Theme parks and shopping malls order a life-size animatronic prehistoric lizard, a heavy monitor standing on its own base, to draw visitors. It must seem alive from a few metres away: the head turns and nods, the jaw and eyelids open and shut, the flanks breathe and the tail sways. The skin stays closed in every pose. It stands outdoors behind a barrier and runs ten hours a day, yet some visitors will still reach it. A forklift sets it down, and staff bolt it to the floor and plug it into the park's control box. Repairs are done on site.

The maker is a figure workshop that cuts, machines, bends and welds metal, works wood, moulds and casts plastics and rubber, prints, sews, paints and assembles electronics. It buys standard drive and electrical parts.

| Item | Target or limit |
|---|---|
| Volume | 20 a year |
| Length; height; width over legs and trunk | 5 m; 1.25 m; 1.15 m at most |
| Reach to either side, any pose | 1.3 m from the centre line |
| Mass | 180 kg at most |
| Neck | at least 15° each way, nod 12° each way |
| Jaw | opens at least 30°, full cycle within 3 s |
| Eyelids | cover and clear the eyes |
| Breathing | 12 to 18 a minute, flanks out at least 15 mm at the fullest point |
| Tail root | at least 15° each way |
| Hand load on snout, chin or tail | 150 N |
| Finger between the teeth | 50 N at most |
| Wind from the side | 500 N/m² |
| Supply | 24 V DC, 35 A; one 16-pole plug, 10 A a pole |
| Forks | 140 × 60 mm, centres 700 mm apart |
| Floor anchors | four, M12 |
| Repair | every motor reached on site with hand tools |

---

**1. What the loads ask**

- A hand on the snout acts 850 mm ahead of the nodding axis: 150 N × 0.85 m = 128 Nm. The head adds about 49 Nm (16.7 kg at 0.3 m).
- Wind on about 2.2 m² of side gives 1.1 kN at 0.65 m, or 715 Nm. The weight resists with 140 kg × 9.81 × 0.35 m = 481 Nm, so the figure needs its anchors. Each lug on the windward side holds (715 − 481) / 0.6 / 2 = 195 N.
- At ten cycles a minute, the neck makes 6,000 cycles in a ten-hour day.

**2. A truss inside, a soft body outside**

A rigid shell would carry itself, but it needs open gaps at the neck, jaw and tail. I use a welded steel skeleton with a cage of thin hoops under soft foam. Over each joint the foam stops, and a 2 mm stretch-fabric skin bridges the gap.

The skeleton has a keel at 640 mm and a spine at 910 mm, joined by three struts and carried on four leg posts. Most frame tubes are 40 × 40 × 2. The keel has 3 mm walls because motor plates are welded to its sides.

One bearing on the keel could carry the neck's weight, but standard insert bearings align themselves and take no tilting moment. The two levels hold two flange bearings 184 mm apart. Hand and head tilt the neck with about 208 Nm, so each bearing takes 208 / 0.184 = 1.1 kN sideways.

**3. Cranks that cannot overrun**

Linear actuators would reverse at every stroke and rely on limit switches, thousands of times a day. Here each gearmotor turns one way and a crank rocks a lever through a rod. The ratio of crank to lever sets the range: for the neck, asin(55/160) = 20°. A cam and a microswitch find the parked position.

| Axis | Motor, reduction | Crank / lever, mm | Range | Rated torque in mid stroke | Need |
|---|---|---|---|---|---|
| Neck turn | 100 W, 300:1 | 55 / 160 | ±20° | 111 Nm | about 2 Nm of inertia, plus skin |
| Nod | 150 W, 300:1 | 32 / 123 | ±15° | 220 Nm | about 14 Nm after the springs, plus skin |
| Jaw | 60 W, 100:1 | 30 / 99 | 35° | 25 Nm | opened by the rod, shut by a spring |
| Lids | 10 W, 50:1 | 15.3 / 21.5 | 90° | 1.6 Nm | light lids |
| Breathing | 20 W, 200:1 | 16 / 360, twice | 5° | 115 Nm | about 30 Nm for both flanks (estimate) |
| Tail | 100 W, 250:1 | 50 / 145 | ±20° | 92 Nm | about 3 Nm of inertia, plus skin |

Torque is motor power × efficiency / joint speed. For the nod that is 150 W × 0.4 / 0.272 rad/s = 220 Nm. When power is off, worm gears hold the pose, and friction in the spur gears holds the light lids, so there are no brakes. Two extension springs take about 35 Nm of the head's weight.

**4. A jaw that gives way**

With a rigid rod, the motor's 30 Nm peak in mid stroke would press 30 / 0.236 = 127 N on a finger at the rear teeth, and more near the ends of the stroke. Instead, the rod slides through a brass swivel on the jaw's lever. The rod's head pulls the jaw open, and only a spring pushes it shut.

The spring gives 65 N, and 128 N when the jaw is held wide. At most that is 128 × 0.099 − 3.6 (the jaw's weight) = 9.1 Nm, or 39 N at the rear teeth. A jaw pulled past its stroke stops at 38°, where the lever's heel meets the skull's bulkhead.

**5. A tail that curls on one motor**

A rigid tail swings like a plank. A motor at each hinge would need more wires, and the plug is full: four supply cores, six switched returns and six park signals make 16.

So the tail has four lengths. The motor swings the first, and crossed drag rods curl the other three. A sideways hand load puts an estimated 2.3 kN in the first drag rod. For that reason its anchor sits on a 12 mm bearing plate and its long lug is S355.

**6. Flanks that breathe**

One motor with two shaft ends drives both flanks. Ribs on each side carry a foam pad, which moves 261 mm × sin 5° = 23 mm at its lower edge. It pushes a thick seat floating in a 6 mm foam panel. The surrounding wall is 26 mm, which would be (26/6)³ = 81 times as stiff.

**7. Tubes sized by the hand load**

- Snout, two legs of 18 × 2.5 tube: 150 N × 606 mm / 2 / 417 mm³ = 109 MPa.
- Jaw, two legs of 16 × 2 tube: 150 N × 424 mm / 2 / 275 mm³ = 116 MPa.
- Tail behind the first hinge, 25 × 25 × 2: 150 N × 818 mm / 1,190 mm³ = 103 MPa.
- Neck beam at the shaft hole: 177 Nm / 3.3 cm³ = 54 MPa.

The first three are S355, with 213 MPa allowed at 0.6 of yield. The neck beam is S235, with 141 MPa allowed.

**8. Making twenty a year**

- Frame, base and tail tubes: sawn box tube. Straight cuts and mitres need no tooling.
- Plates, levers and lugs: laser-cut flat, with no bends; critical holes are drilled or reamed.
- Hoops, stringers, snout and jaw: bent tube or rod, with straights left between bends for the bender.
- Main shafts: turned S355 with shoulders for the bearings.
- Hide: foam moulded with its scales, then brushed with silicone. The body is split into halves so that it leaves the mould.
- Mouth linings: moulded foam. Teeth and claws: pressed rubber. Eyes and lids: printed resin.
- Welded steel is painted after welding; bearing seats are masked.

**9. Bought parts and wiring**

Bought parts are the gearmotors, four UCF204, two UCP204 and two KFL001 bearing units, rod ends, bushes, microswitches, sealed connectors and the junction box.

The 14 mm harness enters through the rear base rail, runs inside the base tubes and climbs the right hind leg to the junction box under the keel. Six cables go on from there. Those for jaw and lids cross above the neck's turning axis, where they move least.

**10. Assembly and service**

1. Weld base, legs and truss; add the two cage halves; paint.
2. Fit the junction box, socket, trunk drives and flanks.
3. Slide in the yoke from the front and bolt its bearings.
4. Bolt the neck to the yoke and hook on the springs.
5. Build skull and jaw on the bench, with their linings and hide, then bolt them to the neck.
6. Add the tail length by length, with pins and drag rods.
7. Wire it and test the mechanism.
8. Glue on the rest of the hide, sew the skins and screw on the belly cover.

For service, eight screws free the belly cover, and skins are unpicked at their seams.

**11. Check against the brief**

| Target | Verdict |
|---|---|
| Volume | The chosen processes suit 20 a year; the hours per figure are still to be worked out |
| Length, height, width | Met: about 4.4 m with the tail straight, 1.1 m, 1.02 m (limits 5, 1.25, 1.15 m) |
| Side reach | Met: about 0.8 m of 1.3 m at the tail tip |
| Mass | Met by estimate: 140 kg; adding up the pieces gives nearer 160 kg; limit 180 kg; to be weighed |
| Neck, jaw, tail angles | Met: ±20°, ±15°, 35°, ±20° (least 15°, 12°, 30°, 15°) |
| Jaw cycle | The crank takes 2 s of 3 s, at 30 turns a minute; the spring has 65 N × 0.094 m − 3.6 Nm = 2.5 Nm left to shut the jaw against the throat skin, whose pull is to be measured |
| Eyelids | Met: 90° of travel, from 43° above the gaze to 47° below |
| Breathing | Rate met, 15 a minute; at the fullest point the pad moves 186 mm × sin 5° = 16 mm for the 15 mm wanted, but foam gives, so the 16 mm crank has to be lengthened and the hide's movement is to be tested |
| Hand load | Met in the main tubes, at most 116 of 213 MPa; the tail's sideways load path is to be worked out, from lugs to worm gear, and tested |
| Finger between the teeth | Met at the teeth: 39 N of 50 N; open behind them |
| Wind | Anchors met, 195 N a lug; sag of the thin flank panels to be worked out and tested |
| Supply | Met: 440 W / 0.76 / 24 V = 24 A, 29 A of 35 A at peak; the nod's return peaks at 9.9 A of 10 A on an assumed efficiency, so the control box has to cap it below 10 A |
| Forks | Met: pockets 156 × 76 clear, 700 apart |
| Anchors | Met: four lugs with 13.5 mm holes for M12 |
| Motors reached on site | Missed for the lids: the crown's glued seam must be slit and brushed over again, so before release the crown has to become a loose cover, screwed on like the belly's but sealed at its edge and screws, because rain falls on it and the lids' motor has no sealed housing, at the cost of a visible joint; reaching the others through the belly cover and the neck skin is to be tested |
| Closed skin, outdoor duty | Closed by design, if the fabric bears the first tail skin's stretch of 228 mm × 0.524 / 255 mm = 47% (it is made for a tail 10° to the left, which swings 30° from there); the gearmotors' life is to be worked out, ten-hour days and rain to be tested |

Behind the teeth, at the corner of the mouth, a finger's distance from the hinge is about a third as long, and the force can pass 100 N. Some visitors get past the barrier, so before release the gape behind the rear teeth has to be closed off to fingers, and the spring tested to see that it still shuts the jaw. The model doesn't have these changes yet: it still has the glued crown, the open gape behind the rear teeth, the 16 mm breathing crank and S235 spacers.

Weak spots that remain:

- The M12 rod joints stand 20 mm off their arms, and their spacers may bed in under the tail's hand load: 2.3 kN × 20 mm / 266 mm³ = 173 MPa, doubled by the clamping that keeps them shut, passes S235's 235 MPa. They have to become hardened steel before release.
- The plug has no spare pole.

design.py (build123d, millimetres) builds the pieces and their assembly, and ends with product, the parts list, where each made piece names the folder of its shop programs. Its other words: bodies: what moves as one, the first standing still; joins: how the copies of a body hold; joints: a tree, each at 0 in the pose drawn; after: joints that move first; flexible: thin and springy; stops: copies that meet at the end of a range; loops: pins that close a linkage; followers: pushed along until they touch; springs: their two ends; cables: drawn only; order: each copy with the way it comes from, and how far; show: about six seconds of the product at work; slings: cloth or cord fast to two bodies; bends: pressed aside as the other moves; yearly: how many are made in a year; spec: the ratings, loads, sizes and flows of such a product; drives: what moves each axis. Part 1 of 4:

FILE: design.py
"""Animatronic prehistoric lizard: a welded steel skeleton and cage under a scaled foam hide, moved by six crank drives.
The head points to -y, +x is the lizard's left, and y = 0 is the front edge of the base."""
from bisect import bisect
from collections import defaultdict, namedtuple
from functools import cache
from itertools import accumulate, pairwise
from math import acos, atan, atan2, cos, degrees, dist, exp, hypot, radians, sin, sqrt, tan

from build123d import *
from build123d.topology import SkipClean


# ---------------------------------------------------------------- the sculpture
# Rows along y: y, bottom z, top z, z of the widest line, half width, fullness below and above (2 is an ellipse)
SKULL_ROWS = [(-1132, 714, 730, 722, 12, 2, 2), (-1127, 700, 743, 722, 31, 2.4, 2.1), (-1110, 692, 764, 724, 58, 3, 2.2),
              (-1078, 690, 789, 727, 78, 3.5, 2.4), (-1020, 690, 817, 731, 93, 3.5, 2.5), (-940, 702, 850, 745, 112, 3.5, 2.3),
              (-860, 728, 888, 772, 136, 3.5, 2.2), (-790, 742, 922, 790, 160, 3.5, 2.4), (-700, 748, 950, 805, 186, 3.5, 2.8),
              (-630, 744, 968, 812, 198, 3.5, 3.1), (-560, 716, 978, 800, 188, 3.5, 2.9)]
JAW_ROWS = [(-1124, 666, 682, 674, 10, 2, 2), (-1118, 652, 696, 672, 30, 2.2, 2.6), (-1096, 639, 698, 666, 54, 2.4, 3.5),
            (-1040, 632, 694, 664, 78, 2.5, 3.5), (-965, 631, 710, 674, 99, 2.5, 3.5), (-895, 631, 736, 696, 122, 2.4, 3.5),
            (-800, 630, 774, 724, 154, 2.3, 3.5), (-710, 610, 792, 738, 180, 2.1, 3.5), (-640, 594, 798, 742, 189, 2.1, 3.5),
            (-600, 586, 812, 762, 191, 2.3, 3.5)]
TRUNK_ROWS = [(-140, 542, 1008, 790, 191, 2.1, 2.2), (-115, 522, 1014, 790, 198, 2.1, 2.2), (-30, 466, 1016, 785, 204, 2.1, 2.2),
              (80, 402, 1026, 770, 224, 2.2, 2.2), (200, 378, 1044, 750, 252, 2.3, 2.2), (350, 356, 1062, 730, 292, 2.2, 2.2),
              (550, 304, 1078, 700, 332, 2.2, 2.2), (800, 288, 1086, 690, 366, 2.2, 2.25), (1050, 298, 1080, 690, 370, 2.2, 2.3),
              (1300, 326, 1054, 690, 346, 2.3, 2.4), (1540, 360, 1000, 685, 304, 2.3, 2.4), (1780, 380, 895, 640, 228, 2.2, 2.2)]
NECK_ROWS = [(-560, 574, 978, 790, 188, 2.45, 2.9), (-490, 562, 986, 790, 183, 2.45, 2.5), (-400, 568, 992, 790, 177, 2.1, 2.3),
             (-300, 568, 996, 790, 175, 2.1, 2.2), (-220, 562, 1000, 790, 179, 2.1, 2.2), *TRUNK_ROWS[:5]]
# The tail's rows run from its pivot
TAIL_ROWS = [(0, *TRUNK_ROWS[-1][1:]), (70, 372, 850, 612, 208, 2.2, 2.2), (200, 335, 760, 545, 182, 2.2, 2.1), (400, 262, 620, 435, 152, 2.2, 2.1),
             (600, 205, 490, 340, 124, 2.2, 2), (800, 178, 392, 280, 96, 2.2, 2), (1000, 182, 334, 255, 68, 2.2, 2),
             (1200, 210, 312, 260, 44, 2, 2), (1380, 252, 310, 281, 24, 2, 2), (1435, 272, 308, 290, 15, 2, 2), (1450, 286, 298, 292, 5, 2, 2)]
# Rows up a leg: z, inner x, outer x, x of the deepest line, depth in front of and behind the post, fullness
FORELEG_ROWS = [(86, 212, 398, 305, 93, 93, 2), (120, 214, 396, 305, 91, 91, 2), (170, 222, 390, 306, 84, 84, 2),
                (230, 232, 390, 311, 78, 82, 2.1), (320, 242, 420, 332, 80, 98, 2.2), (420, 248, 464, 356, 90, 124, 2.3),
                (500, 210, 490, 360, 104, 148, 2.3), (580, 180, 480, 335, 140, 160, 2.3), (650, 190, 432, 305, 146, 160, 2.3),
                (705, 205, 378, 290, 112, 130, 2.2), (738, 235, 320, 278, 56, 66, 2), (746, 262, 286, 274, 16, 18, 2)]
HINDLEG_ROWS = [(86, 212, 398, 305, 93, 93, 2), (120, 214, 396, 305, 91, 91, 2), (170, 230, 384, 307, 79, 79, 2), (230, 232, 386, 309, 76, 82, 2.1),
                (320, 222, 422, 324, 98, 112, 2.2), (420, 205, 456, 338, 135, 140, 2.3), (520, 180, 470, 338, 172, 165, 2.3),
                (620, 170, 462, 325, 185, 175, 2.3), (710, 175, 428, 305, 165, 160, 2.3), (780, 190, 380, 285, 125, 120, 2.2),
                (830, 215, 330, 272, 66, 66, 2), (845, 250, 284, 267, 16, 16, 2)]
# Rows along a toe, from the post: distance, half width, height
TOE_ROWS = [(20, 18, 60), (64, 31, 98), (100, 35, 86), (140, 34, 67), (170, 31, 56), (190, 28, 52), (200, 23, 46), (204, 17, 40)]
# Folds, muscles and hollows: height, width, path on the left side
WART = (9, 15)
DEWLAP_WARTS = [(162, -233, 685), (103, -205, 598), (137, -166, 622), (140, -97, 590), (183, -25, 637), (215, 82, 667),
                (50, -105, 522), (138, 0, 530), (80, -32, 485), (180, 73, 538), (178, 181, 488), (112, 90, 438)]
SKULL_FOLDS = [(19, 24, [(78, -885, 862), (92, -830, 888), (108, -775, 908), (130, -700, 928)]),  # brow
               (12, 30, [(130, -700, 928), (155, -620, 942), (160, -565, 945)]),  # temple ridge
               (20, 40, [(118, -845, 848), (134, -795, 866), (146, -765, 874)]),  # eye mound
               (5, 10, [(149, -773, 866), (151, -790, 846), (141, -821, 834), (123, -842, 844), (108, -842, 861), (104, -823, 879), (116, -789, 893), (135, -763, 892), (149, -773, 866)]),  # rim of the lids
               (11, 25, [(128, -798, 875)]),  # over the eyeball
               (-11, 14, [(152, -730, 890), (168, -748, 850), (160, -790, 815), (138, -845, 806), (112, -885, 822), (95, -890, 848)]),  # socket
               (-9, 17, [(150, -735, 895), (176, -650, 910), (182, -580, 915)]),  # temple groove
               (8, 45, [(180, -720, 835), (196, -600, 840)]),  # cheek
               (-9, 24, [(94, -1035, 745), (96, -960, 788), (104, -895, 822)]),  # side of the snout
               (7, 20, [(52, -1040, 802), (58, -960, 832), (68, -890, 862)]),  # edge of the snout
               (9, 26, [(48, -1070, 788)]),  # nostril mound
               (-6, 26, [(0, -1080, 792), (0, -980, 836)]),  # trough between the nostrils
               (-4, 36, [(0, -860, 888), (0, -700, 950)]),  # forehead
               (5, 15, [(88, -1060, 716), (108, -950, 730), (136, -860, 760), (178, -730, 784), (196, -640, 790)])]  # upper lip
JAW_FOLDS = [(6, 22, [(108, -930, 684), (150, -805, 722), (190, -630, 748)]),  # lower lip
             (-10, 19, [(100, -890, 655), (142, -745, 668), (182, -635, 700), (178, -565, 745)])]  # under the jawbone
NECK_FOLDS = [(13, 17, [(0, -440, 990), (90, -425, 975), (150, -420, 915), (180, -455, 800), (178, -490, 725)]),
              (-8, 22, [(110, -370, 958), (165, -375, 875), (178, -410, 780)]),
              (12, 17, [(0, -300, 996), (80, -290, 978), (142, -285, 925), (176, -345, 805), (175, -420, 730), (150, -430, 655)]),
              (13, 16, [(176, -345, 780), (176, -280, 812), (178, -205, 805)]),
              (-10, 45, [(168, -330, 720), (170, -230, 730)]),
              (14, 20, [(40, -535, 572), (115, -510, 610), (148, -385, 655)]),  # throat fold
              (9, 20, [(30, -440, 568), (100, -330, 605), (120, -240, 615)]),
              (*WART, [(105, -358, 601)])]
TRUNK_FOLDS = [(-9, 26, [(110, -55, 975), (185, -20, 880), (204, -10, 740), (180, 0, 600)]),
               (15, 20, [(90, 30, 1005), (165, 55, 950), (205, 80, 885), (220, 65, 745), (205, 45, 630), (170, 20, 540)]),  # neck fold
               (15, 19, [(215, 70, 680), (218, 140, 575), (205, 215, 495)]),
               (-10, 20, [(222, 115, 860), (228, 115, 745), (236, 170, 630), (236, 260, 540)]),
               (12, 24, [(242, 165, 700), (245, 215, 850), (255, 345, 915), (300, 490, 865)]),  # over the shoulder blade
               (34, 72, [(285, 350, 790), (292, 360, 720)]),  # shoulder blade
               (-13, 16, [(268, 235, 700), (270, 270, 810), (272, 355, 865), (296, 445, 820)]),
               (-13, 16, [(272, 235, 680), (288, 310, 760), (298, 420, 805)]),
               (-12, 34, [(305, 545, 865), (348, 680, 750), (360, 820, 650)]),
               (13, 45, [(358, 760, 590), (366, 950, 610), (362, 1150, 690), (340, 1290, 790)]),  # rib cage
               (-11, 26, [(325, 740, 505), (345, 1000, 535), (358, 1160, 610)]),
               (-9, 24, [(285, 800, 435), (310, 1080, 465), (330, 1220, 530)]),
               (13, 24, [(350, 1310, 640), (330, 1370, 790), (295, 1500, 870), (262, 1660, 830)]),  # over the thigh
               (20, 34, [(40, -110, 525), (80, -20, 485), (115, 110, 425), (150, 230, 415), (195, 255, 470)]),  # dewlap
               *((*WART, [spot]) for spot in DEWLAP_WARTS),
               (-8, 14, [(156, -153, 918), (184, -106, 881), (200, -82, 814), (194, -90, 715)]),  # crease of the neck
               *((6, 15, [(-60, y, z - 9), (0, y, z), (70, y, z - 12), (125, y + 10, z - 45)]) for y, z in ((-225, 1000), (-160, 1006), (-95, 1015))),  # wrinkles of the nape
               (-16, 28, [(60, 320, 374), (160, 315, 420), (215, 305, 490)]),
               (10, 22, [(120, -90, 570), (160, 10, 540), (185, 130, 520)]),
               (6, 40, [(0, 200, 1044), (0, 800, 1092), (0, 1300, 1058), (0, 1700, 930)])]  # backbone
FORELEG_FOLDS = [(-11, 16, [(300, -145, 630), (365, -105, 670), (385, -10, 700)]),  # crease of the shoulder
                 (10, 60, [(385, -118, 580), (450, -66, 580)]),  # upper arm
                 (-13, 22, [(270, -88, 500), (385, -100, 488), (470, -48, 475)]),  # bend of the elbow
                 (7, 32, [(425, -70, 410), (365, -72, 290)]),  # forearm
                 (-7, 20, [(330, -92, 430), (315, -80, 290)]),
                 (-6, 13, [(275, -65, 450), (282, -68, 340), (305, -78, 250)]),  # sinew
                 *((-6, 11, [(228, -5, z), (250, -60, z), (307, -82, z + 6), (365, -60, z), (390, 5, z - 8)]) for z in (185, 222))]  # wrist
HINDLEG_FOLDS = [(10, 50, [(365, -140, 740), (390, -160, 540)]),  # thigh
                 (-10, 22, [(420, -105, 690), (432, -110, 480)]),
                 (-9, 22, [(260, -105, 400), (340, -125, 395), (425, -70, 385)]),  # knee
                 (-6, 11, [(232, -5, 195), (255, -58, 195), (307, -78, 200), (362, -58, 195), (386, 5, 188)])]  # ankle
# Size of the scales at the first and the last row
HEAD_SCALES, NECK_SCALES, TRUNK_SCALES, LEG_SCALES, TAIL_SCALES, TOE_SCALES = (14, 18), (19, 21), (22, 30), (20, 24), (30, 24), (17, 15)
SCALE_RISE, SCALE_SCATTER = 0.1, 0.13  # as shares of a scale's size
SCALE_FADE = (0.3, 2.7)  # scales are lower at a parting, so that they leave the mould: their share there, and how fast it grows
CHEST_END, RUMP_START = 370, 1535  # glued seams of the hide
COVER_HALF, COVER_TOP, COVER_GAP, DRAIN, DRAIN_Y = 150, 480, 0.5, 10, (745, 1015)  # the service cover in the belly
COVER_TAB, COVER_SCREW_X, COVER_SCREW_Y, COVER_GRIP = (24, 28, 5), 100, 17, 18  # its screws go into tabs on the hoops, through this much foam
HIDE_WALL, HEAD_WALL, JAW_WALL, LEG_WALL, TAIL_WALL, LAP_WALL = 26, 22, 16, 34, 20, 18
# Over each joint the foam is left out, and the skin alone stretches across. It is glued on a lap of the foam at each end, flush with the scales
SKIN, LAP = 2, 15
THROAT_SPAN, THROAT_TOP, MOUTH_CORNER, NECK_SPAN = (-650, -470), 776, -595, (-285, 15)
TAIL_SKINS = ((0, 285), (55, 55), (48, 48), (40, 40))  # how far each reaches ahead of its hinge, and behind it

# ---------------------------------------------------------------- the face
UPPER_LIP = [(-1160, 703), (-1010, 707), (-935, 721), (-860, 748), (-800, 763), (-730, 772), (-635, 779), (-500, 779)]
LOWER_LIP = [(-1160, 684), (-1100, 674), (-1040, 673), (-965, 686), (-895, 711), (-836, 737), (-776, 755), (-635, 773), (-612, 778.5), (-572, 778.5), (-500, 727)]
UPPER_GUM = [(0, -1121), (26, -1116), (48, -1099), (65, -1068), (79, -1020), (97, -940), (121, -860), (145, -790), (170, -700), (177, -640)]
LOWER_GUM = [(0, -1111), (22, -1106), (41, -1089), (65, -1040), (86, -965), (108, -895), (140, -800), (165, -710), (170, -640)]
GUM, GUM_PROUD = 8, 2
TROUGH = [(-1035, 14, 3), (-1000, 34, 12), (-930, 48, 24), (-830, 62, 34), (-740, 70, 34), (-680, 56, 24), (-656, 30, 8)]  # y, half width, depth
TONGUE_BACK = [(-730, 770), (-800, 746), (-880, 715), (-960, 698), (-1030, 694), (-1085, 688)]
TONGUE_EDGE = [(30, -670), (29, -800), (24, -930), (22, -1000), (24, -1078), (16, -1078), (0, -1000)]
TONGUE_THICK, TONGUE_DROOP = 11, 15
THROAT, THROAT_HALF = [(-642, 785), (-618, 785), (-620, 745), (-627, 745), (-629, 777), (-642, 777)], 150  # a curtain that shuts the gape off from the jaw's rod
TOOTH_D, TOOTH_TIP, TOOTH_PITCH, TOOTH_LENGTHS = 6.5, 2, 23, (*[20] * 9, 16, *[12] * 4, 9, 7)  # from the front, on each side
TOOTH_BAND = (20, 3, -750)  # the band that a jaw's teeth grow from, behind the lining: width, thickness, rear end
EYE, EYE_R, GAZE, GAZE_UP, PUPIL_D, PUPIL_DEPTH = Vector(127, -799, 866), 27, 44, 10, 9, 10
LID_GAP, LID_WALL, LID_BOSS, LID_ARC, LID_OPEN = 1, 2, 22, 110, 43  # the lid's front edge stands LID_OPEN above the gaze
SOCKET_GAP, EYE_OPENING, OPENING_FLARE = 3, (32, 25), 32  # between the lid and the foam; the opening's length and height at the socket
NOSTRIL, NOSTRIL_FACING, NOSTRIL_SIZE = Vector(51, -1074, 787), Vector(0.75, -0.3, 0.6), (36, 14, 12)
TOE_ANGLES, CLAW_R, CLAW_LIFT, CLAW_ARC = (-40, -20, 0, 20, 40), 70, 26, 92
CLAW_BASE, CLAW_ROOT = (22, 32), (12, 24, 14)

# ---------------------------------------------------------------- the base
BASE_LENGTH, BASE_WIDTH, BASE_HEIGHT = 1750, 700, 80
RAIL, POCKET, POCKET_Y = (40, BASE_HEIGHT, 2), (160, BASE_HEIGHT, 2), (525, 1225)  # tubes: width, height, wall
ANCHOR_HOLE, ANCHOR_LUG, ANCHOR_X = 13.5, (44, 52, 6), 250  # lugs for four M12 floor anchors, open from above
FOOT_PLATE, FOOT_R, FINGER_WIDTH, CABLE_HOLE, CABLE_BEHIND, RAIL_HOLE = 6, 72, 24, 18, 42, 25  # the harness rises behind the right hind post
SOLE = BASE_HEIGHT + FOOT_PLATE

# ---------------------------------------------------------------- the skeleton
FRAME_TUBE, TAIL_TUBE, SNOUT_TUBE, JAW_TUBE, FLANK_TUBE, RIB = (40, 40, 2), (25, 25, 2), (18, 2.5), (16, 2), (18, 3), (12, 2)
THICK_TUBE = (*FRAME_TUBE[:2], 3)  # the keel and the first tail tube, whose side walls carry motor plates and a drag rod's lug
HALF_TUBE, RAIL_ROD, TUBE_BEND = FRAME_TUBE[0] / 2, 8, 30
Stock = namedtuple("Stock", "d wall radius")
HOOP, ROD, STRINGER = Stock(10, 1.5, 20), Stock(6, 0, 10), Stock(14, 1, 60)  # the small hoops are rod, the rest tube
HAND = 150  # newtons on the snout, the chin, the tail or a hoop, at 0.6 of yield
BEAM_Z, KEEL_Z, SPINE_Z, ARM_Z = 600, 640, 910, 820  # middles of the tubes
SHOULDER_Y, HIP_Y, HIP_X, BEAM_LENGTH, FRAME_FRONT, KEEL_END, STRUT_Y = 345, 1560, 365, 790, 0, 1675, (380, 960, 1560)
Leg = namedtuple("Leg", "name side x y top_y turn rows folds")  # turn: of the toes, outward
LEFT_FORE = Leg("Left fore", 1, 305, 285, SHOULDER_Y, -16, FORELEG_ROWS, FORELEG_FOLDS)
RIGHT_FORE = Leg("Right fore", -1, 328, 80, SHOULDER_Y, -28, FORELEG_ROWS, FORELEG_FOLDS)
LEFT_HIND = Leg("Left hind", 1, 305, HIP_Y, HIP_Y, 0, HINDLEG_ROWS, HINDLEG_FOLDS)
RIGHT_HIND = Leg("Right hind", -1, 305, HIP_Y, HIP_Y, -18, HINDLEG_ROWS, HINDLEG_FOLDS)
LEGS, SIDES = (LEFT_FORE, RIGHT_FORE, LEFT_HIND, RIGHT_HIND), {1: "Left", -1: "Right"}
TRUNK_HOOPS, NECK_HOOPS, SKULL_ARCHES = (30, 200, 480, 690, 1070, 1380, 1595), (-405, -300), (-930, -620)
TAIL_HOOPS = (322, 552, 820, 1040)  # one on each length, from the tail's pivot
HOOP_CORNERS, SMALL_HOOP_CORNERS, ARCH_CORNERS = (0, 25, 50, 77, 103, 130, 155, 180), (0, 50, 130, 180), (17, 50, 72, 90)
NARROW_HOOP_CORNERS = (0, 37.5, 63.5, 90, 116.5, 142.5, 180)  # leaves the bender a straight between the bends
STRINGERS = {"back": (0, range(7)), "loin": (1, range(7)), "belly": (5, range(2, 6))}  # the side of the hoops that it runs along, and the hoops
SPOKE_X, SPOKE_LAP, OVERHANG, EMBED, SET_DOWN, WELD_PLAY = 4, 12, 15, 1, 0.04, 0.2  # the rods lie EMBED deep in the foam, and sink SET_DOWN into their welds

# ---------------------------------------------------------------- the axes
YAW_AT, PITCH_AT, JAW_AT, TAIL_AT, FLANK_AT = Vector(0, -120, 0), Vector(0, -220, 820), Vector(0, -570, 775), Vector(0, 1780, 0), Vector(265, 880, 876)
YAW_RANGE, PITCH_RANGE, JAW_RANGE, LID_RANGE, BREATH_RANGE, TAIL_RANGE = 20, 15, 35, 90, 5, 20
FLANK_SPAN, FLANK_BRACKET, FLANK_LEVER, RIBS, RIB_PITCH, RAIL_RISE = 260, 6, 8, 4, 74, 8
FLANK_PAD, PAD_Z, PAD_RIM = (50, FLANK_SPAN, 150), 690, 15  # a foam block on the ribs spreads their push; its seat in the hide is larger by the rim
RIB_END, PAD_SEAT = PAD_Z - FLANK_PAD[2] / 2, FLANK_AT.X + RIB[0] / 2 - EMBED + FLANK_PAD[0]
RIB_LENGTH = FLANK_AT.Z - FLANK_TUBE[0] / 2 - RIB_END
PANEL_ENDS, PANEL_LEVELS, PANEL_WALL = (525, 1290), (365, 905), 6  # round the pad the flank is thin, and stands clear of the hoops
TAIL_JOINTS, TAIL_TURNS, TAIL_ROOT, TAIL_HOLLOW, TAIL_TIP_TUBE = (0, 420, 690, 940), (10, 5, 6, 7), 88, 1110, 1250
MAIN_SHAFT, JAW_SHAFT, SHOULDER, SHOULDER_R, PIN, LID_SHAFT, SEAT_PLAY, BUSH_PLAY, END_PLAY, LEAD_IN = 20, 12, 2, 0.5, 10, 6, 0.03, 0.05, 0.5, 0.5
BEARING_PLATE, PLATE_SIDE, PLATE_REACH, FLOAT = 8, 100, 170, 1  # FLOAT: what shafts and pins leave for the scatter of welded plates
TAIL_PLATE = 12  # the tail's lower bearing plate also bears the first drag rod
YAW_LEVELS = (KEEL_Z + HALF_TUBE + BEARING_PLATE, SPINE_Z - HALF_TUBE - BEARING_PLATE)  # faces that the flange units sit on
TAIL_LEVELS = (KEEL_Z - HALF_TUBE, ARM_Z - HALF_TUBE - BEARING_PLATE)
UCF_SIDE, UCF_HOLES, UCF_FLANGE, UCF_HEIGHT = 86, 64, 12, 33.3  # flange unit UCF204
UCP_BASE, UCP_HOLES, UCP_FOOT, UCP_HEIGHT = (127, 38), 95, 14, 33.3  # pillow block UCP204
KFL_HOLES, KFL_FLANGE, KFL_HEIGHT = 48, 5.5, 16.5  # oval flange unit KFL001
Insert = namedtuple("Insert", "bore outside length race screw")  # the inner ring of a unit; race: the balls' middle, from its plain end
UC204, K001 = Insert(MAIN_SHAFT, 29, 31, 12.7, 6), Insert(JAW_SHAFT, 18, 15, 4.5, 4)
PILLOW_X, DECK, DECK_ARM, DECK_Y, DECK_TAIL, WEB_X, HORN_X, HORN = 105, 10, 40, (-285, -140, -85, 20), 100, 17, 64, 8
DECK_TOP, WEB_FOOT = PITCH_AT.Z - UCP_HEIGHT, (60, 12)  # the web's foot under the deck: its length, and its depth at the tip
SPRING_FRONT, SPRING_REAR, SPRING_X, SPRING_BAR, SPRING_GROOVE = (-250, 900), (0, 850), 92, (12, 200), (9, 5)  # (y, z); diameter and length
SPRING_WIRE, SPRING_OUTER, SPRING_COILS, SPRING_FREE = 4, 32, 35, 196
NECK_START, NECK_END, NECK_FLANGE, SKULL_PLATE, SKULL_BOLTS, BULKHEAD, CHEEK_X = -195, -450, (90, 6), 4, (60, 56), (240, 100, 6), 110
DOWEL, DOWELS_APART, LID_SOCKET_X = (6, 12), 68, 66  # two dowels locate the skull, and the lids' cable plugs into its bulkhead
BULKHEAD_Y = NECK_END - NECK_FLANGE[1] - BULKHEAD[2]
SNOUT_PLAN, SNOUT_Z, SNOUT_SLOPE = ((90, BULKHEAD_Y - 1.5), (90, -860), (38, -1070)), 839, 0.17  # the skull's tube from above; its height at the bulkhead
EYE_PLATE_X, EYE_PLATE, EYE_PLATE_FOOT, EYE_STEM = 88, 3, (-825, -650), (12, 19, 8)  # stem: diameter, offset, and its peg
JAW_STATIONS, JAW_ARM_X, JAW_ARM = (-1052, -965, -800, -690), 64, (80, 6)  # where the jaw's tube bends; arm: length, thickness
KNUCKLE, EAR, EAR_NOSE, EAR_PLAY, WEB, WEB_WIDTH, WEB_FROM_PIN = 50, 5, 14, 0.1, 8, 52, 24  # a tail hinge
Bush = namedtuple("Bush", "bore outside length flange lip")  # flanged, to ISO 2795
BUSH, LID_BUSH, CLIP = Bush(PIN, 13, 10, 16, 1.5), Bush(LID_SHAFT, 8, 4, 11, 1), (8, 16, 1)  # E-clip to DIN 6799: groove, outside, thickness
LID_HUB, EYE_PILOT = EYE_PLATE_X + EYE_PLATE + LID_BUSH.lip + END_PLAY, 18  # the lids' shaft runs this far into each eye
BUSH_PRESS, GROMMET, TIE_BAND = 0.04, (15, 24, 2), (3.6, 1)  # grommet: bore, lips and their thickness
CLEVIS_GAP = KNUCKLE + 2 * (BUSH.lip + END_PLAY)
Lug = namedtuple("Lug", "name bolt length root")  # for the tail's drag rods; a root as wide as the knuckle is welded through
LONG_LUG, LUG_M12, LUG_M8 = Lug("Long tail lug", 12, 90, TAIL_TUBE[1]), Lug("Tail lug M12", 12, 60, TAIL_TUBE[1]), Lug("Tail lug M8", 8, 36, 20)
LUG_AHEAD, LUG_LEVELS = 50, (17, -8, 0)  # on a tube, ahead of its hinge; height on each knuckle
TAIL_POST, TAIL_POST_X, TAIL_POST_THREAD = (24, 52), 34, 18  # the first drag rod's anchor, under the frame

# ---------------------------------------------------------------- the drives
Gearmotor = namedtuple("Gearmotor", "watts ratio box centres can length grams")  # worm gearmotors; length: of the motor, along its x
GEARMOTORS = {"Yaw": Gearmotor(100, 300, 100, 40, 60, -150, 4000), "Pitch": Gearmotor(150, 300, 100, 40, 66, 165, 4600),
              "Tail": Gearmotor(100, 250, 100, 40, 60, 150, 4000), "Jaw": Gearmotor(60, 100, 80, 30, 56, 105, 2200),
              "Breathing": Gearmotor(20, 200, 80, 30, 46, 105, 1900)}
LID_WATTS, LID_RATIO, VOLTS, MOTOR_RPM, MOTOR_EFFICIENCY, WORM_EFFICIENCY, SPUR_EFFICIENCY = 10, 50, 24, 3000, 0.76, 0.4, 0.7
OVERLOAD = 1.2  # the control box holds each motor to this share of its rated current
WATTS = {**{name.lower(): size.watts for name, size in GEARMOTORS.items()}, "lid": LID_WATTS}
PEAK_AMPS = {name: OVERLOAD * watts / MOTOR_EFFICIENCY / VOLTS for name, watts in WATTS.items()}
GEARBOX_DEPTH, OUTPUT_STEP, MOTOR_BORE, MOTOR_PCD, MOTOR_PLATE, PLATE_HALF, PLATE_EDGE = 68, 4, 26, 65, 6, 40, 85
Output = namedtuple("Output", "d key seat way key_length crank")  # shaft and key to DIN 6885; the floor of its seat and the roof of its way, from the axis; the crank's thickness
HEAVY, LIGHT, CRANK_Z = Output(18, 6, 5.5, 11.8, 18, 20), Output(14, 5, 4, 9.3, 10, 12), 21
CLAMP_GAP = {HEAVY: 1.5, LIGHT: 0.5}  # a shaft ends this far inside its crank, so that the end screw clamps; thick plate scatters more
LID_MOTOR, LID_MOTOR_HOLES, LID_FLAT = (37, 22, 33, 30), 31, 2.5  # gearbox and motor: diameter, length
CAM_R, LID_CAM_R, CAM_DROP, CAM_Z, CAM = 23, 14, 1.8, 7, 8  # the flat lets the park switch go; its lever is set by bending
SWITCH, SWITCH_GAP, SWITCH_HOLES, SWITCH_LEAF = (28, 16, 10.3), 4, ((-11.1, -5.15), (11.1, 5.15)), (0.4, 5)  # V3 microswitch
# Rod ends to DIN ISO 12240-4, by bolt: ball width, eye width, eye diameter, reach, shank, thread depth; then spacer, arm, top of the crank, its hub and its tip
RodEnd = namedtuple("RodEnd", "ball eye head reach shank depth spacer arm top hub tip")
ROD_ENDS = {12: RodEnd(16, 12, 32, 50, 20, 22, 12, 12, CRANK_Z + HEAVY.crank, 20, 14), 8: RodEnd(12, 9, 24, 36, 14, 16, 11, 12, CRANK_Z + LIGHT.crank, 18, 11),
            4: RodEnd(7, 5.3, 14, 24, 8, 10, 3, 6, 24, 8, 6)}
TAIL_LEVER, JAW_LEVER = 15, 10
JAW_STOP, JAW_HEEL, HEEL_R = JAW_RANGE + 3, 14, 5  # a jaw that is pulled past its stroke lands with its lever's heel under the bulkhead; the heel's depth at its tip
# The jaw's rod slides in a swivel on the lever. Its head pulls the jaw open, and only a spring pushes it shut: 65 N, and 128 N if the jaw is held wide
SWIVEL, SWIVEL_RISE, SWIVEL_THREAD, SHOULDER_SCREW = (36, 24, 32), 20, 15, (12, 13, 16, 7)  # ISO 7379 10x12: shoulder, thread, head
PLUNGER, PLUNGER_PLAY, RELIEF_GUIDE = 180, 0.2, (16, 67)
RELIEF_WIRE, RELIEF_OUTER, RELIEF_COILS, RELIEF_FREE = 2, 21, 22, 188
BOARD, BOARD_HOLES, BOARD_Y, BOARD_RISE, TRAY, TRAY_HOLES = (90, 170, 1.6), (80, 160), 585, 10, (140, 80, 3), (120, 60)
BOX, BOX_WALL, BOX_LID, BOX_POST, GLAND_Z = (170, 190, 50), 4, 6, 16, 29  # the junction box
GLANDS = {16: (19, 22), 25: (30, 30)}  # by thread: spanner, height
PLUG, PLUG_THREAD, PLUG_Y = (18, 36), (12, 10), -22  # M12 connector to IEC 61076-2-111, T coded; its place on a gearbox, beside the motor
CHANNELS, CHANNEL_PITCH, TERMINAL_X = ("tail", "breathing", "yaw", "pitch", "jaw", "lid"), 25, 36  # on the board, from rear to front
MOTOR_CABLE, HARNESS_D, CABLE_PLAY = 8, 14, 0.1
SOCKET_AT, SOCKET_D, SOCKET_HOLES, SOCKET_FLANGE = Vector(-323, BASE_LENGTH, 48), 28, 32, (41, 3)  # flange socket WY28, on the back of the base
# By thread: pitch, clearance hole, a cap screw's head, its key, the spanner, a hexagon head's height, a thin nut's, a lock nut's
Thread = namedtuple("Thread", "pitch clear head key flats hexagon thin lock")
THREADS = {3: Thread(0.5, 3.4, 5.5, 2.5, 5.5, 2, 1.8, 4), 4: Thread(0.7, 4.5, 7, 3, 7, 2.8, 2, 5), 5: Thread(0.8, 5.5, 8.5, 4, 8, 3.5, 2.7, 6),
           6: Thread(1, 6.6, 10, 5, 10, 4, 3.2, 7), 8: Thread(1.25, 9, 13, 6, 13, 5.3, 4, 9.2), 10: Thread(1.5, 11, 16, 8, 16, 6.4, 5, 11.4),
           12: Thread(1.75, 13.5, 18, 10, 18, 7.5, 6, 13)}
WASHER, WIDE_WASHER, END_WASHER, SPRING_SEAT = (10.5, 20, 2), (6.6, 22, 2), (6.4, 18, 1.6), (8.4, 24, 2)  # ISO 7089 M10, ISO 7094 M6, ISO 7093 M6 and M8
LOCKED = ", thread lock"
BUTTON_HEAD = (10.5, 3.3, 4)  # ISO 7380 M6: diameter, height, key
UP, DOWN, LEFT, RIGHT, AHEAD, BACK = Vector(0, 0, 1), Vector(0, 0, -1), Vector(1, 0, 0), Vector(-1, 0, 0), Vector(0, -1, 0), Vector(0, 1, 0)


class Link:
    """A crank, a rod and a lever. face: the gearmotor's mounting face, with its output along z and its worm toward y.
    The rod's length makes the lever swing evenly about its middle, which lies near toward; pose is where it stands."""

    def __init__(self, face, pivot, toward, lever, crank, bolt, pose=0, branch=1, underslung=False, set_back=0):
        self.arm, self.throw, self.bolt, self.size, self.axis = lever, crank, bolt, ROD_ENDS[bolt], face.z_dir
        self.output = HEAVY if bolt == 12 else LIGHT
        flat = lambda point: Vector(face.to_local_coords(point).X, face.to_local_coords(point).Y)
        heading = lambda v: degrees(atan2(v.Y, v.X))
        way = lambda angle: Vector(cos(radians(angle)), sin(radians(angle)))
        hinge, reach = flat(pivot), sqrt(lever ** 2 - crank ** 2)
        self.length = sqrt(hinge.length ** 2 - reach ** 2)
        middle = max((heading(-hinge) + s * degrees(acos(reach / hinge.length)) for s in (1, -1)), key=lambda a: way(a).dot(flat(face.origin + toward)))
        tip = hinge + way(middle + pose) * lever
        turn = heading(tip) + branch * degrees(acos((crank ** 2 + tip.length ** 2 - self.length ** 2) / (2 * crank * tip.length)))
        pin, level = way(turn) * crank, self.size.top + self.size.spacer + self.size.ball / 2
        seat = Pos(Z=2 * level - self.size.top) * Rot(X=180) if underslung else Pos(Z=self.size.top - set_back)
        self.motor = Location(face)
        self.crank = self.motor * Rot(Z=turn)
        self.lever = self.motor * Pos(hinge) * Rot(Z=middle + pose) * seat
        self.pins = [self.crank * Pos(crank, 0, self.size.top), self.lever * Pos(lever, 0, 0)]
        first = self.motor * Pos(pin.X, pin.Y, level) * Rot(Z=heading(tip - pin))
        self.eyes = self.balls = [first, first * Pos(self.length, 0, 0) * Rot(Z=180)]
        self.keyway = 180  # from the crank's pin


def stud_length(link):
    return 5 * int((link.length - 2 * (link.size.reach - link.size.depth + 1)) / 5)


def sideways(x, y=0, z=0):
    """The plane across x: its own x runs back along the lizard, its y up."""
    return Plane((x, y, z), x_dir=(0, 1, 0), z_dir=(1, 0, 0))


def across(y, x=0, z=0):
    """The plane across the spine, facing forward."""
    return Plane((x, y, z), x_dir=(1, 0, 0), z_dir=(0, -1, 0))


def upright(origin, x_dir=LEFT):
    return Plane(origin, x_dir=x_dir, z_dir=UP)


SIDE_MOUNT, MOTOR_Z = HALF_TUBE + PLATE_EDGE, KEEL_Z - MOTOR_PLATE / 2
YAW = Link(upright((SIDE_MOUNT, 190, MOTOR_Z), BACK), YAW_AT, RIGHT + BACK, 160, 55, 12, underslung=True)
PITCH = Link(sideways(WEB_X, 90, 780), PITCH_AT, BACK + DOWN, 123, 32, 12)
TAIL = Link(upright((-SIDE_MOUNT, 1380, MOTOR_Z), AHEAD), TAIL_AT, RIGHT, 145, 50, 12, pose=-TAIL_TURNS[0])
JAW = Link(sideways(0, -370, PITCH_AT.Z - SIDE_MOUNT), JAW_AT, DOWN, 99, 30, 8, pose=-JAW_RANGE / 2, set_back=SWIVEL_RISE + BUSH.lip - ROD_ENDS[8].spacer - ROD_ENDS[8].ball / 2)
BREATH = {side: Link(Plane((0, FLANK_AT.Y - side * GEARBOX_DEPTH / 2, KEEL_Z - SIDE_MOUNT), x_dir=side * LEFT, z_dir=side * AHEAD), Vector(side * FLANK_AT.X, FLANK_AT.Y, FLANK_AT.Z),
                     DOWN, 360, 16, 8, pose=-BREATH_RANGE / 2, branch=side) for side in SIDES}
# The key seats of a double shaft lie in line, so each breathing crank has its keyway half way to the other's pin
BREATH[1].keyway = BREATH[-1].keyway = round(Plane(BREATH[1].crank).x_dir.get_signed_angle(Plane(BREATH[-1].crank).x_dir, BREATH[1].axis) / 2, 2)
LIDS = Link(Plane((EYE_PLATE_X + EYE_PLATE, -700, 850), x_dir=UP, z_dir=RIGHT), EYE, DOWN, 21.5, 15.3, 4, pose=LID_RANGE / 2)
CRANKS = {"yaw": ("frame", YAW), "pitch": ("yoke", PITCH), "jaw": ("head", JAW), "lid": ("head", LIDS), "breathing": ("frame", BREATH[1]), "tail": ("frame", TAIL)}


# ---------------------------------------------------------------- tools of the sculptor
def between(rows, u):
    """The row at u, on curves that pass through the given rows and never overshoot them."""
    k = min(max(bisect([r[0] for r in rows], u) - 1, 0), len(rows) - 2)
    step = rows[k + 1][0] - rows[k][0]
    t = (u - rows[k][0]) / step

    def slope(j, i):
        rates = [(b[i] - a[i]) / (b[0] - a[0]) for a, b in pairwise(rows[max(j - 1, 0):j + 2])]
        return 2 * rates[0] * rates[-1] / (rates[0] + rates[-1]) if rates[0] * rates[-1] > 0 else 0

    return (u, *((1 + 2 * t) * (1 - t) ** 2 * rows[k][i] + t * (1 - t) ** 2 * step * slope(k, i)
                 + t * t * (3 - 2 * t) * rows[k + 1][i] + t * t * (t - 1) * step * slope(k + 1, i) for i in range(1, len(rows[0]))))


def girth(row, angle, inset=0):
    """The point (out, along, across) of a row's half outline, from 0 at its high end to 180 degrees at its low end."""
    u, low, high, mid, reach, n_low, n_high = row
    c, s = cos(radians(angle)), sin(radians(angle)) * (0 < angle < 180)
    span, n = (high - mid, n_high) if c > 0 else (mid - low, n_low)
    r = (abs(c) ** n + s ** n) ** (-1 / n)
    return (reach - inset) * r * s, u, mid + (span - inset) * r * c


def spread(lengths, shares):
    """Where these shares of the whole fall on a chain of steps, as shares of the number of steps."""
    run = [0, *accumulate(lengths)]
    places = [(min(bisect(run, f * run[-1]), len(lengths)) - 1, f * run[-1]) for f in shares]
    return [(k + (s - run[k]) / lengths[k]) / len(lengths) for k, s in places]


def relief(point, folds):
    """How far the folds (height, width, path) lift the skin at a point. A fold of several points fades toward its ends."""
    lift = 0
    for height, width, path in folds:
        nearest, along = dist(point, path[0]), 0.5
        for k, (a, b) in enumerate(pairwise(path)):
            if dist(point, a) < dist(a, b) + 2.5 * width:
                t = min(max(sum((p - i) * (j - i) for p, i, j in zip(point, a, b)) / dist(a, b) ** 2, 0), 1)
                gap = dist(point, [i + t * (j - i) for i, j in zip(a, b)])
                if gap <= nearest:
                    nearest, along = gap, (k + t) / (len(path) - 1)
        lift += height * exp(-(nearest / width) ** 2) * min(1, 0.5 + 3 * along, 3.5 - 3 * along)
    return lift


def closed(*patches):
    """The solid that these patches of flat faces shut in."""
    shells = [Shell([Face(Wire.make_polygon(corners)) for corners in patch]) for patch in patches]
    return Solid(Shell(shells) if len(shells) > 1 else shells[0])


def scaled_half(rows, pitch, span=None, folds=(), place=lambda *p: p, rise=SCALE_RISE, under=0):
    """Half a body, lofted through rows on a flat parting and covered with scales: staggered rings of low, mostly six-sided points.
    pitch: the scales' size at the first and the last row; span: the stretch that is built; place: where (out, along, across) lies;
    under: how far all of it is sunk."""
    start, end = span or (rows[0][0], rows[-1][0])
    size = lambda f: pitch[0] + (pitch[1] - pitch[0]) * (start + (end - start) * f - rows[0][0]) / (rows[-1][0] - rows[0][0])
    fine = [[girth(row, a) for a in (0, 45, 90, 135, 180)] for row in (between(rows, start + (end - start) * k / 400) for k in range(401))]
    steps = [sum(map(dist, a, b)) / 5 / (0.87 * size(k / 400)) for k, (a, b) in enumerate(pairwise(fine))]
    count = 2 * max(round(sum(steps) / 2), 1)
    points, rings, crowned = [], [], []
    for k, f in enumerate(spread(steps, [k / count for k in range(count + 1)])):
        row = between(rows, start + (end - start) * f)
        arcs = [dist(girth(row, a), girth(row, a + 3)) for a in range(0, 180, 3)]
        n = max(round(sum(arcs) / size(f)), 2)
        shares = [0, *((j + 1 - k % 2 / 2 + SCALE_SCATTER * sin(j * j + 7 * k) * (0 < k < count)) / n for j in range(n - 1 + k % 2)), 1]
        rings.append(range(len(points), len(points) + len(shares)))
        points += [girth(row, round(180 * share, 6)) for share in spread(arcs, shares)]
        crowned += [0 if k % 2 and share in (0, 1) else rise * min(size(f), sum(arcs) / n) for share in shares]
    meshes = []
    for a, b in pairwise(rings):
        i, j = a[0], b[0]
        while i < a[-1] or j < b[-1]:
            on_a = j == b[-1] or i < a[-1] and dist(points[i + 1], points[j]) < dist(points[i], points[j + 1])
            meshes.append((i, i + 1, j) if on_a else (i, j + 1, j))
            i, j = i + on_a, j + (not on_a)
    normals = [(0, 0, 0)] * len(points)
    for mesh in meshes:
        p, q = ([c - o for c, o in zip(points[i], points[mesh[0]])] for i in mesh[1:])
        for i in mesh:
            normals[i] = [n + p[k - 2] * q[k - 1] - p[k - 1] * q[k - 2] for k, n in enumerate(normals[i])]
    sides, ends = [[ring[k] for ring in rings] for k in (0, -1)], {*rings[0], *rings[-1]}

    def lifted(corners, height=0):
        point, way = ([sum(of[i][k] for i in corners) / len(corners) for k in range(3)] for of in (points, normals))
        height *= min(1, SCALE_FADE[0] + max(way[0], 0) / hypot(*way) * SCALE_FADE[1])
        height = (height - under + relief(place(*point), folds)) / hypot(*way)
        free = (point[0] > 0, not ends.issuperset(corners), True)
        return place(*(p + w * height * f for p, w, f in zip(point, way, free)))

    crowns = [lifted([i], height) for i, height in enumerate(crowned)]
    valleys = {edge: middle for mesh, middle in zip(meshes, map(lifted, meshes)) for edge in pairwise(mesh + mesh[:1])}
    rims = {edge: lifted(edge) for ring in (rings[0], rings[-1]) for edge in pairwise(ring)}
    scales = defaultdict(list)
    for (a, b), left in valleys.items():
        right = valleys.get((b, a)) or rims.get((a, b)) or rims.get((b, a))
        if not right:
            scales[a].append((crowns[a], crowns[b], left))
        else:
            scales[a] += [(crowns[a], right, left)] + [(crowns[b], left, right)] * ((b, a) not in valleys)
    caps = [[crowns[ring[0]], *(p for a, b in pairwise(ring) for p in (rims[a, b], crowns[b]))] for ring in (rings[0], rings[-1])]
    return closed(*([face for i in ring for face in scales[i]] for ring in rings), [*caps, [crowns[i] for i in sides[0] + sides[1][::-1]]])


def room(rings):
    """The hollow inside the foam, which runs straight from ring to ring as it does when wrapped on a cage."""
    walls = [face for a, b in pairwise(rings) for (p, q), (r, s) in zip(pairwise(a + a[:1]), pairwise(b + b[:1])) for face in ((p, q, s), (p, s, r))]
    return closed([rings[0], rings[-1], *walls])


def past_parting(points):
    return [*points, (-5, *points[-1][1:]), (-5, *points[0][1:])]


RING_ANGLES = (*(a for p, q in pairwise(HOOP_CORNERS) for a in (p, (p + q) / 2)), 180)


def free_ring(rows, u, wall):
    """A ring of the hollow that follows the hide at this depth."""
    row = between(rows, min(max(u, rows[0][0]), rows[-1][0]))
    return past_parting([girth((u, *row[1:]), a, wall) for a in RING_ANGLES])


def hoop_corners(rows, u, wall, corners=HOOP_CORNERS, stock=HOOP):
    """The corners of a half hoop's centre line."""
    return [Vector(girth(between(rows, u), a, wall + stock.d / 2 - EMBED)) for a in corners]


def hoop_ring(rows, u, wall, corners=HOOP_CORNERS):
    """A ring of the hollow that lies on a hoop."""
    points = [girth(between(rows, u), a, wall) for a in corners]
    return past_parting([(on_line([*zip(corners, (p[0] for p in points))], a), u, on_line([*zip(corners, (p[2] for p in points))], a)) for a in RING_ANGLES])


def side_prism(profile, half_width=300):
    """A side profile of (y, z) corners, drawn out across the lizard."""
    return Solid.extrude(Face(Wire.make_polygon([(-half_width, y, z) for y, z in profile])), (2 * half_width, 0, 0))


def block(low, high):
    return Solid.make_box(*(b - a for a, b in zip(low, high)), Plane(low))


def on_line(line, y):
    (y0, z0), (y1, z1) = next(pair for pair in pairwise(line) if y <= pair[1][0])
    return z0 + (z1 - z0) * (y - y0) / (y1 - y0)


# A piece of the hide is its body, less the hollows that the mould's core forms and the dents that its cavity forms.
Carving = namedtuple("Carving", "body hollows dents", defaults=((),))


def carved(form):
    with SkipClean():
        return form.body.cut(*form.hollows, *form.dents)


def joined(body, *more):
    with SkipClean():
        return body.fuse(*more)


def other_side(piece):
    return piece.mirror(Plane.YZ)


# ---------------------------------------------------------------- the hide
def throat_row(row):
    return (*row[:2], 830, *row[3:6], 3.5)


Skin = namedtuple("Skin", "rows pitch span folds chord", defaults=((), 1))  # chord: its length as a share of its span, where it cuts a corner
THROAT_ROWS = [between(JAW_ROWS, THROAT_SPAN[0]), JAW_ROWS[-1], *map(throat_row, (*NECK_ROWS[:2], between(NECK_ROWS, THROAT_SPAN[1])))]
SKIN_TURNS = [(turn, 0) if k == 0 else (turn / 2, turn / 2) for k, turn in enumerate(TAIL_TURNS)]  # of the tail, at the front and the rear edge of each skin
SKINS = {"throat skin": Skin(THROAT_ROWS, (HEAD_SCALES[1], NECK_SCALES[0]), THROAT_SPAN, JAW_FOLDS + NECK_FOLDS),
         "neck skin": Skin(NECK_ROWS, NECK_SCALES, NECK_SPAN, NECK_FOLDS + TRUNK_FOLDS),
         **{f"tail skin {k + 1}": Skin(TAIL_ROWS, TAIL_SCALES, (u - ahead, u + behind), chord=cos(radians(SKIN_TURNS[k][1])))
            for k, (u, (ahead, behind)) in enumerate(zip(TAIL_JOINTS, TAIL_SKINS))}}


@cache
def skin_body(name, under):
    """What lies inside the left half of a skin's outer face, or this far under it. Its front edge is y = 0."""
    rows, pitch, span, folds, chord = SKINS[name]
    folds = [(height, width, [(x, y - span[0], z) for x, y, z in path]) for height, width, path in folds]
    return scaled_half(rows, pitch, span, folds, lambda out, u, z: (out, (u - span[0]) * chord, z), under=under)


@cache
def lap_strip(name, end):
    """The foam under the front (0) or rear (1) edge of a skin's left half, with that edge at y = 0."""
    skin = SKINS[name]
    edge = end * (skin.span[1] - skin.span[0]) * skin.chord
    return Pos(Y=-edge) * skin_body(name, SKIN).split(across(abs(edge - LAP)), Keep.BOTTOM if end else Keep.TOP).solid()


def lap(name, end, y, turn=0):
    """That lap on the left half of the foam, whose edge lies at y and is turned by this angle."""
    strip = lap_strip(name, end)
    return Pos(Y=y) * ((Rot(Z=turn) * joined(strip, other_side(strip))).split(Plane.YZ).solid() if turn else strip)


def swung(points, y, turn):
    """Points turned about the upright line through the middle of the body at y."""
    c, s = cos(radians(turn)), sin(radians(turn))
    return [(x * c - (u - y) * s, y + x * s + (u - y) * c, z) for x, u, z in points]


@cache
def trunk_room(turn=0):
    rear = [(x, u + TAIL_AT.Y, z) for x, u, z in free_ring(TAIL_ROWS, LAP + 1, LAP_WALL)]
    return room([free_ring(TRUNK_ROWS, NECK_SPAN[1] - LAP - 1, HIDE_WALL), *(hoop_ring(TRUNK_ROWS, y, HIDE_WALL) for y in TRUNK_HOOPS),
                 free_ring(TRUNK_ROWS, TAIL_AT.Y - 70, TAIL_WALL + 2), swung(rear, TAIL_AT.Y, turn)])


def beam_notch(y):
    """Lets a cross beam and the harness through the flank."""
    return extrude(sideways(100, y, BEAM_Z - 15) * Rectangle(80, 100), 300, taper=4)


def chest_form():
    body = scaled_half(TRUNK_ROWS, TRUNK_SCALES, (NECK_SPAN[1], CHEST_END), TRUNK_FOLDS)
    return Carving(joined(body, lap("neck skin", 1, NECK_SPAN[1])), [trunk_room(), beam_notch(SHOULDER_Y)])


@cache
def flank_body():
    return scaled_half(TRUNK_ROWS, TRUNK_SCALES, (CHEST_END, RUMP_START), TRUNK_FOLDS)


def belly_window(half_width, inset):
    return block((-5, CHEST_END + inset, 200), (half_width, RUMP_START - inset, COVER_TOP))


def flank_form():
    """The ribs' pad pushes on a thick seat, which floats in a thin panel."""
    rows = [between(TRUNK_ROWS, y) for y in range(PANEL_ENDS[0] - 10, PANEL_ENDS[1] + 30, 30)]
    liner = room([past_parting([girth(row, a, PANEL_WALL - relief(girth(row, a), TRUNK_FOLDS)) for a in range(48, 166, 3)]) for row in rows])
    window = block((100, PANEL_ENDS[0], PANEL_LEVELS[0]), (500, PANEL_ENDS[1], PANEL_LEVELS[1]))
    seat = extrude(sideways(PAD_SEAT, FLANK_AT.Y, PAD_Z) * Rectangle(*(size + 2 * PAD_RIM for size in FLANK_PAD[1:])), 200)
    return Carving(flank_body(), [trunk_room().cut(seat).solid(), liner.intersect(window).solid().cut(seat).solid(), belly_window(COVER_HALF + COVER_GAP, -40)])


def cover_seat(y, side):
    """Where a screw of the belly cover enters its tab, behind the hoop at y."""
    floor = [(p.X, p.Z) for p in hoop_corners(TRUNK_ROWS, y, HIDE_WALL)[:-3:-1]]
    return Pos(side * COVER_SCREW_X, y + HOOP.d / 2 - SET_DOWN + COVER_SCREW_Y, on_line(floor, COVER_SCREW_X) - COVER_TAB[2] / 2)


def belly_form():
    with SkipClean():
        half = flank_body().intersect(belly_window(COVER_HALF, COVER_GAP)).solid()
    drains = [Solid.make_cylinder(DRAIN / 2, 120, Plane((0, y, 250))) for y in DRAIN_Y]
    seats, (width, length, _) = [cover_seat(y, side) for y in TRUNK_HOOPS[2:-1] for side in SIDES], COVER_TAB
    below = lambda diameter, start, depth: [seat * Solid.make_cylinder(diameter / 2, depth, Plane.XY.offset(-start - depth)) for seat in seats]
    pockets = [seat * block((-width / 2 - 1, -COVER_SCREW_Y, 0), (width / 2 + 1, length - COVER_SCREW_Y + 1, 30)) for seat in seats]
    hollow = trunk_room().fuse(other_side(trunk_room())).cut(*below(WIDE_WASHER[1], 0, COVER_GRIP))
    return Carving(joined(half, other_side(half)), [hollow, *drains, *pockets, *below(THREADS[6].clear, -1, COVER_GRIP + 2)], below(WIDE_WASHER[1] + 2, COVER_GRIP, 40))


def rump_form(side):
    """Its rear edge turns with the root of the tail."""
    turn, start = -side * SKIN_TURNS[0][0], TAIL_AT.Y - 120
    place = lambda out, y, z: swung([(out, y, z)], y, turn * (max(y - start, 0) / (TAIL_AT.Y - start)) ** 2)[0]
    body = scaled_half(TRUNK_ROWS, TRUNK_SCALES, (RUMP_START, TAIL_AT.Y), TRUNK_FOLDS, place)
    return Carving(joined(body, lap("tail skin 1", 0, TAIL_AT.Y, turn)), [trunk_room(turn), beam_notch(HIP_Y)])


def neck_form():
    """Under the cheek it is cut back, to leave the open jaw room; the throat's skin lies over that notch."""
    front, rear = NECK_ROWS[0][0], NECK_SPAN[0]
    notch = lambda start, inset: block((-5, start, 500), (300, THROAT_SPAN[1] - inset, THROAT_TOP - inset))
    with SkipClean():
        ledge = (Pos(Y=THROAT_SPAN[0]) * skin_body("throat skin", SKIN)).intersect(notch(front, 0)).solid()
        body = scaled_half(NECK_ROWS, NECK_SCALES, (front, rear), NECK_FOLDS).cut(notch(front - 1, 0))
    hollow = room([free_ring(NECK_ROWS, front - 1, HEAD_WALL), free_ring(NECK_ROWS, THROAT_SPAN[1] - 2 * LAP, LAP_WALL),
                   *(hoop_ring(NECK_ROWS, y, HEAD_WALL, NARROW_HOOP_CORNERS) for y in NECK_HOOPS), free_ring(NECK_ROWS, rear + LAP + 1, HEAD_WALL)])
    return Carving(joined(body, ledge, lap("neck skin", 0, rear)), [hollow, notch(front - 40, LAP)])


def gaze():
    return Vector(cos(radians(GAZE)), -sin(radians(GAZE)), 0).rotate(Axis.X, -GAZE_UP)


def gum_slab(lip, gum, way):
    """The lining of a jaw, sunk into the foam behind the lip; way is 1 for the upper jaw."""
    with BuildPart() as slab:
        with BuildSketch(Plane.XY.offset(600)):
            with BuildLine():
                edge = Spline(*[(-x, y) for x, y in gum[:0:-1]], *gum)
                Line(edge @ 1, edge @ 0)
            make_face()
        extrude(amount=250)
        add(side_prism([(y, z - way * GUM_PROUD) for y, z in lip] + [(y, z + way * (GUM - GUM_PROUD)) for y, z in lip[::-1]]), mode=Mode.INTERSECT)
    return slab.part

def skull_form():
    def vault(y, wall):
        points = [girth(between(SKULL_ROWS, min(y, SKULL_ROWS[-1][0])), a, wall) for a in ARCH_CORNERS]
        return past_parting([(x, y, z) for x, _, z in ((0, *points[0][1:]), *points, (points[-1][0], y, 660))])

    hollow = room([vault(-1092, 30), vault(-1040, 30), *(vault(y, HEAD_WALL) for y in (SKULL_ARCHES[0], -860, -790, -700, SKULL_ARCHES[1], SKULL_ROWS[-1][0] + 1))])
    end, level = UPPER_LIP[-1]
    mouth = side_prism([*UPPER_LIP[:-1], (MOUTH_CORNER - 10, level), (MOUTH_CORNER, THROAT_TOP), (end, THROAT_TOP), (end, 650), (UPPER_LIP[0][0], 650)])
    socket_r = EYE_R + LID_GAP + LID_WALL + SOCKET_GAP
    with BuildPart() as socket:
        with BuildSketch(Plane.XY):
            SlotCenterPoint((-EYE.X, 0), (0, 0), 2 * socket_r)
            split(bisect_by=Plane.XZ)
        revolve(axis=Axis.X)
    with BuildPart() as opening:
        with BuildSketch(Plane(EYE, x_dir=gaze().cross(LEFT).cross(gaze()), z_dir=gaze()).offset(sqrt(socket_r ** 2 - EYE_OPENING[0] ** 2 / 4) - 0.2)):
            SlotOverall(*EYE_OPENING)
        extrude(amount=24, taper=-OPENING_FLARE)
    length, width, depth = NOSTRIL_SIZE
    with BuildPart() as nostril:
        with BuildSketch(Plane(NOSTRIL, x_dir=NOSTRIL_FACING.cross(Vector(0.6, 0.3, -0.75)), z_dir=NOSTRIL_FACING).offset(-depth)):
            SlotOverall(length, width)
        extrude(amount=3 * depth)
    return Carving(scaled_half(SKULL_ROWS, HEAD_SCALES, folds=SKULL_FOLDS),
                   [hollow, mouth, gum_slab(UPPER_LIP, UPPER_GUM, 1), Pos(EYE) * socket.part], [opening.part, nostril.part])


def jaw_form():
    def keel(y):
        points = [girth(between(JAW_ROWS, y), a, JAW_WALL) for a in (90, 115, 135, 160, 180)]
        return past_parting([(x, y, z) for x, _, z in ((0, y, 820), (points[0][0] - 6, y, 820), (points[0][0] - 6, *points[0][1:]), *points[1:])])

    hollow = room([keel(y) for y in (-1080, *JAW_STATIONS, THROAT_SPAN[0] + LAP + 1)])
    mouth = side_prism([*LOWER_LIP, (LOWER_LIP[-1][0], 830), (LOWER_LIP[0][0], 830)])
    body = scaled_half(JAW_ROWS, HEAD_SCALES, (JAW_ROWS[0][0], THROAT_SPAN[0]), JAW_FOLDS)
    return Carving(joined(body, lap("throat skin", 0, THROAT_SPAN[0])), [hollow, mouth, gum_slab(LOWER_LIP[:-1], LOWER_GUM, -1)])


def tail_corners(segment):
    return NARROW_HOOP_CORNERS if segment < 2 else SMALL_HOOP_CORNERS


def hinge_height(segment):
    return round(between(TAIL_ROWS, TAIL_JOINTS[segment])[3])


def tail_form(segment, side):
    """The foam between two skins of the tail, whose ends turn with them; the last length runs on to the tip."""
    front, rear = f"tail skin {segment + 1}", f"tail skin {segment + 2}"
    start, first_turn = SKINS[front].span[1], side * SKIN_TURNS[segment][1]
    end, last_turn = (SKINS[rear].span[0], -side * SKIN_TURNS[segment + 1][0]) if rear in SKINS else (TAIL_ROWS[-1][0], 0)
    place = lambda out, u, z: swung([(out, u, z)], u, first_turn + (last_turn - first_turn) * (u - start) / (end - start))[0]
    body, first_lap = scaled_half(TAIL_ROWS, TAIL_SCALES, (start, end), place=place), lap(front, 1, start, first_turn)
    rings = [swung(free_ring(TAIL_ROWS, start - LAP - 1, LAP_WALL), start, first_turn), hoop_ring(TAIL_ROWS, TAIL_HOOPS[segment], TAIL_WALL, tail_corners(segment))]
    if rear in SKINS:
        return Carving(joined(body, first_lap, lap(rear, 0, end, last_turn)), [room([*rings, swung(free_ring(TAIL_ROWS, end + LAP + 1, LAP_WALL), end, last_turn)])])
    half, z = TAIL_TUBE[0] / 2, hinge_height(segment)
    return Carving(joined(body, first_lap), [room([*rings, free_ring(TAIL_ROWS, TAIL_HOLLOW, TAIL_WALL)]), block((-half, TAIL_HOLLOW - 10, z - half), (half, TAIL_TIP_TUBE + 1, z + half))])


def lean(leg):
    return (leg.top_y - leg.y) / (BEAM_Z - HALF_TUBE - SOLE)


def in_leg(leg, x, y, z):
    """Where a point of a leg's rows lies, on the left side."""
    return x + leg.x - leg.rows[0][3], leg.y + y + lean(leg) * (z - SOLE), z


def leg_parting(leg, way):
    return Plane((leg.x, leg.y, SOLE), x_dir=LEFT, z_dir=way * Vector(0, 1, -lean(leg)))


def leg_rows(leg, way):
    """The rows of a leg's front (-1) or rear (1) half."""
    return [(*row[:4], row[4 if way < 0 else 5], row[6], row[6]) for row in leg.rows]


def leg_loft(leg, heights, wall):
    """The leg's smooth shape, this far under the hide."""
    def ring(z):
        halves = [(way, girth(between(leg_rows(leg, way), max(z, SOLE)), a, wall)) for way, angles in ((-1, range(0, 180, 15)), (1, range(180, 0, -15))) for a in angles]
        return [in_leg(leg, x, way * out, z) for way, (out, _, x) in halves]

    return room([ring(z) for z in heights])


def post_plane(leg, side):
    foot, top = Vector(side * leg.x, leg.y, SOLE), Vector(side * HIP_X, leg.top_y, BEAM_Z - HALF_TUBE)
    return Plane(foot, x_dir=Vector(0, 1, -lean(leg)).cross(top - foot), z_dir=top - foot), (top - foot).length


@cache
def trunk_seat(y):
    """The trunk round a leg, smooth and at half the height of its scales."""
    return scaled_half(TRUNK_ROWS, (48, 48), (y - 230, min(y + 280, TRUNK_ROWS[-1][0])), TRUNK_FOLDS, rise=0.03)


def leg_form(leg, way):
    folds = [(height, width, [in_leg(leg, *p) for p in path]) for height, width, path in leg.folds]
    body = scaled_half(leg_rows(leg, way), LEG_SCALES, folds=folds, place=lambda out, z, x: in_leg(leg, x, way * out, z))
    plane, length = post_plane(leg, 1)
    channel = Location(plane) * block((-HALF_TUBE, -HALF_TUBE, -40), (HALF_TUBE, HALF_TUBE, length))
    cable_way = [block((RAIL_X - 16, HIP_Y - 5, SOLE - 5), (RAIL_X + 16, HIP_Y + CABLE_BEHIND + 14, 290))] * (leg.top_y == HIP_Y and way > 0)
    hollow = leg_loft(leg, [260, *(row[0] for row in leg.rows[4:-2])], LEG_WALL)
    facing_seat = way * (SHOULDER_Y + HIP_Y - 2 * leg.top_y) < 0
    seat = [trunk_seat(leg.top_y)]
    return Carving(body, [channel, hollow, *cable_way, *seat * facing_seat], seat * (not facing_seat))


def foot_place(leg, side):
    """The toes point along its -y."""
    return Pos(side * leg.x, leg.y, SOLE) * Rot(Z=side * leg.turn)


@cache
def five_toes():
    toe = scaled_half([(d, -w, w, 0, h, 1.9, 1.9) for d, w, h in TOE_ROWS], TOE_SCALES, place=lambda out, d, x: (x, -d, out))
    toes = [Rot(Z=a) * toe for a in TOE_ANGLES]
    return joined(*toes)


def toes_form(leg):
    width, length, height = (size + 0.2 for size in CLAW_ROOT)
    tip = -TOE_ROWS[-1][0]
    sockets = [Rot(Z=a) * block((-width / 2, tip - 1, -1), (width / 2, tip + length, height)) for a in TOE_ANGLES]
    ankle = foot_place(leg, 1).inverse() * leg_loft(leg, (SOLE - 2, 120, 170, 215), -1.5)
    return Carving(five_toes(), [ankle, *sockets])


@cache
def make_chest_hide(side):
    return carved(chest_form()) if side > 0 else other_side(make_chest_hide(1))
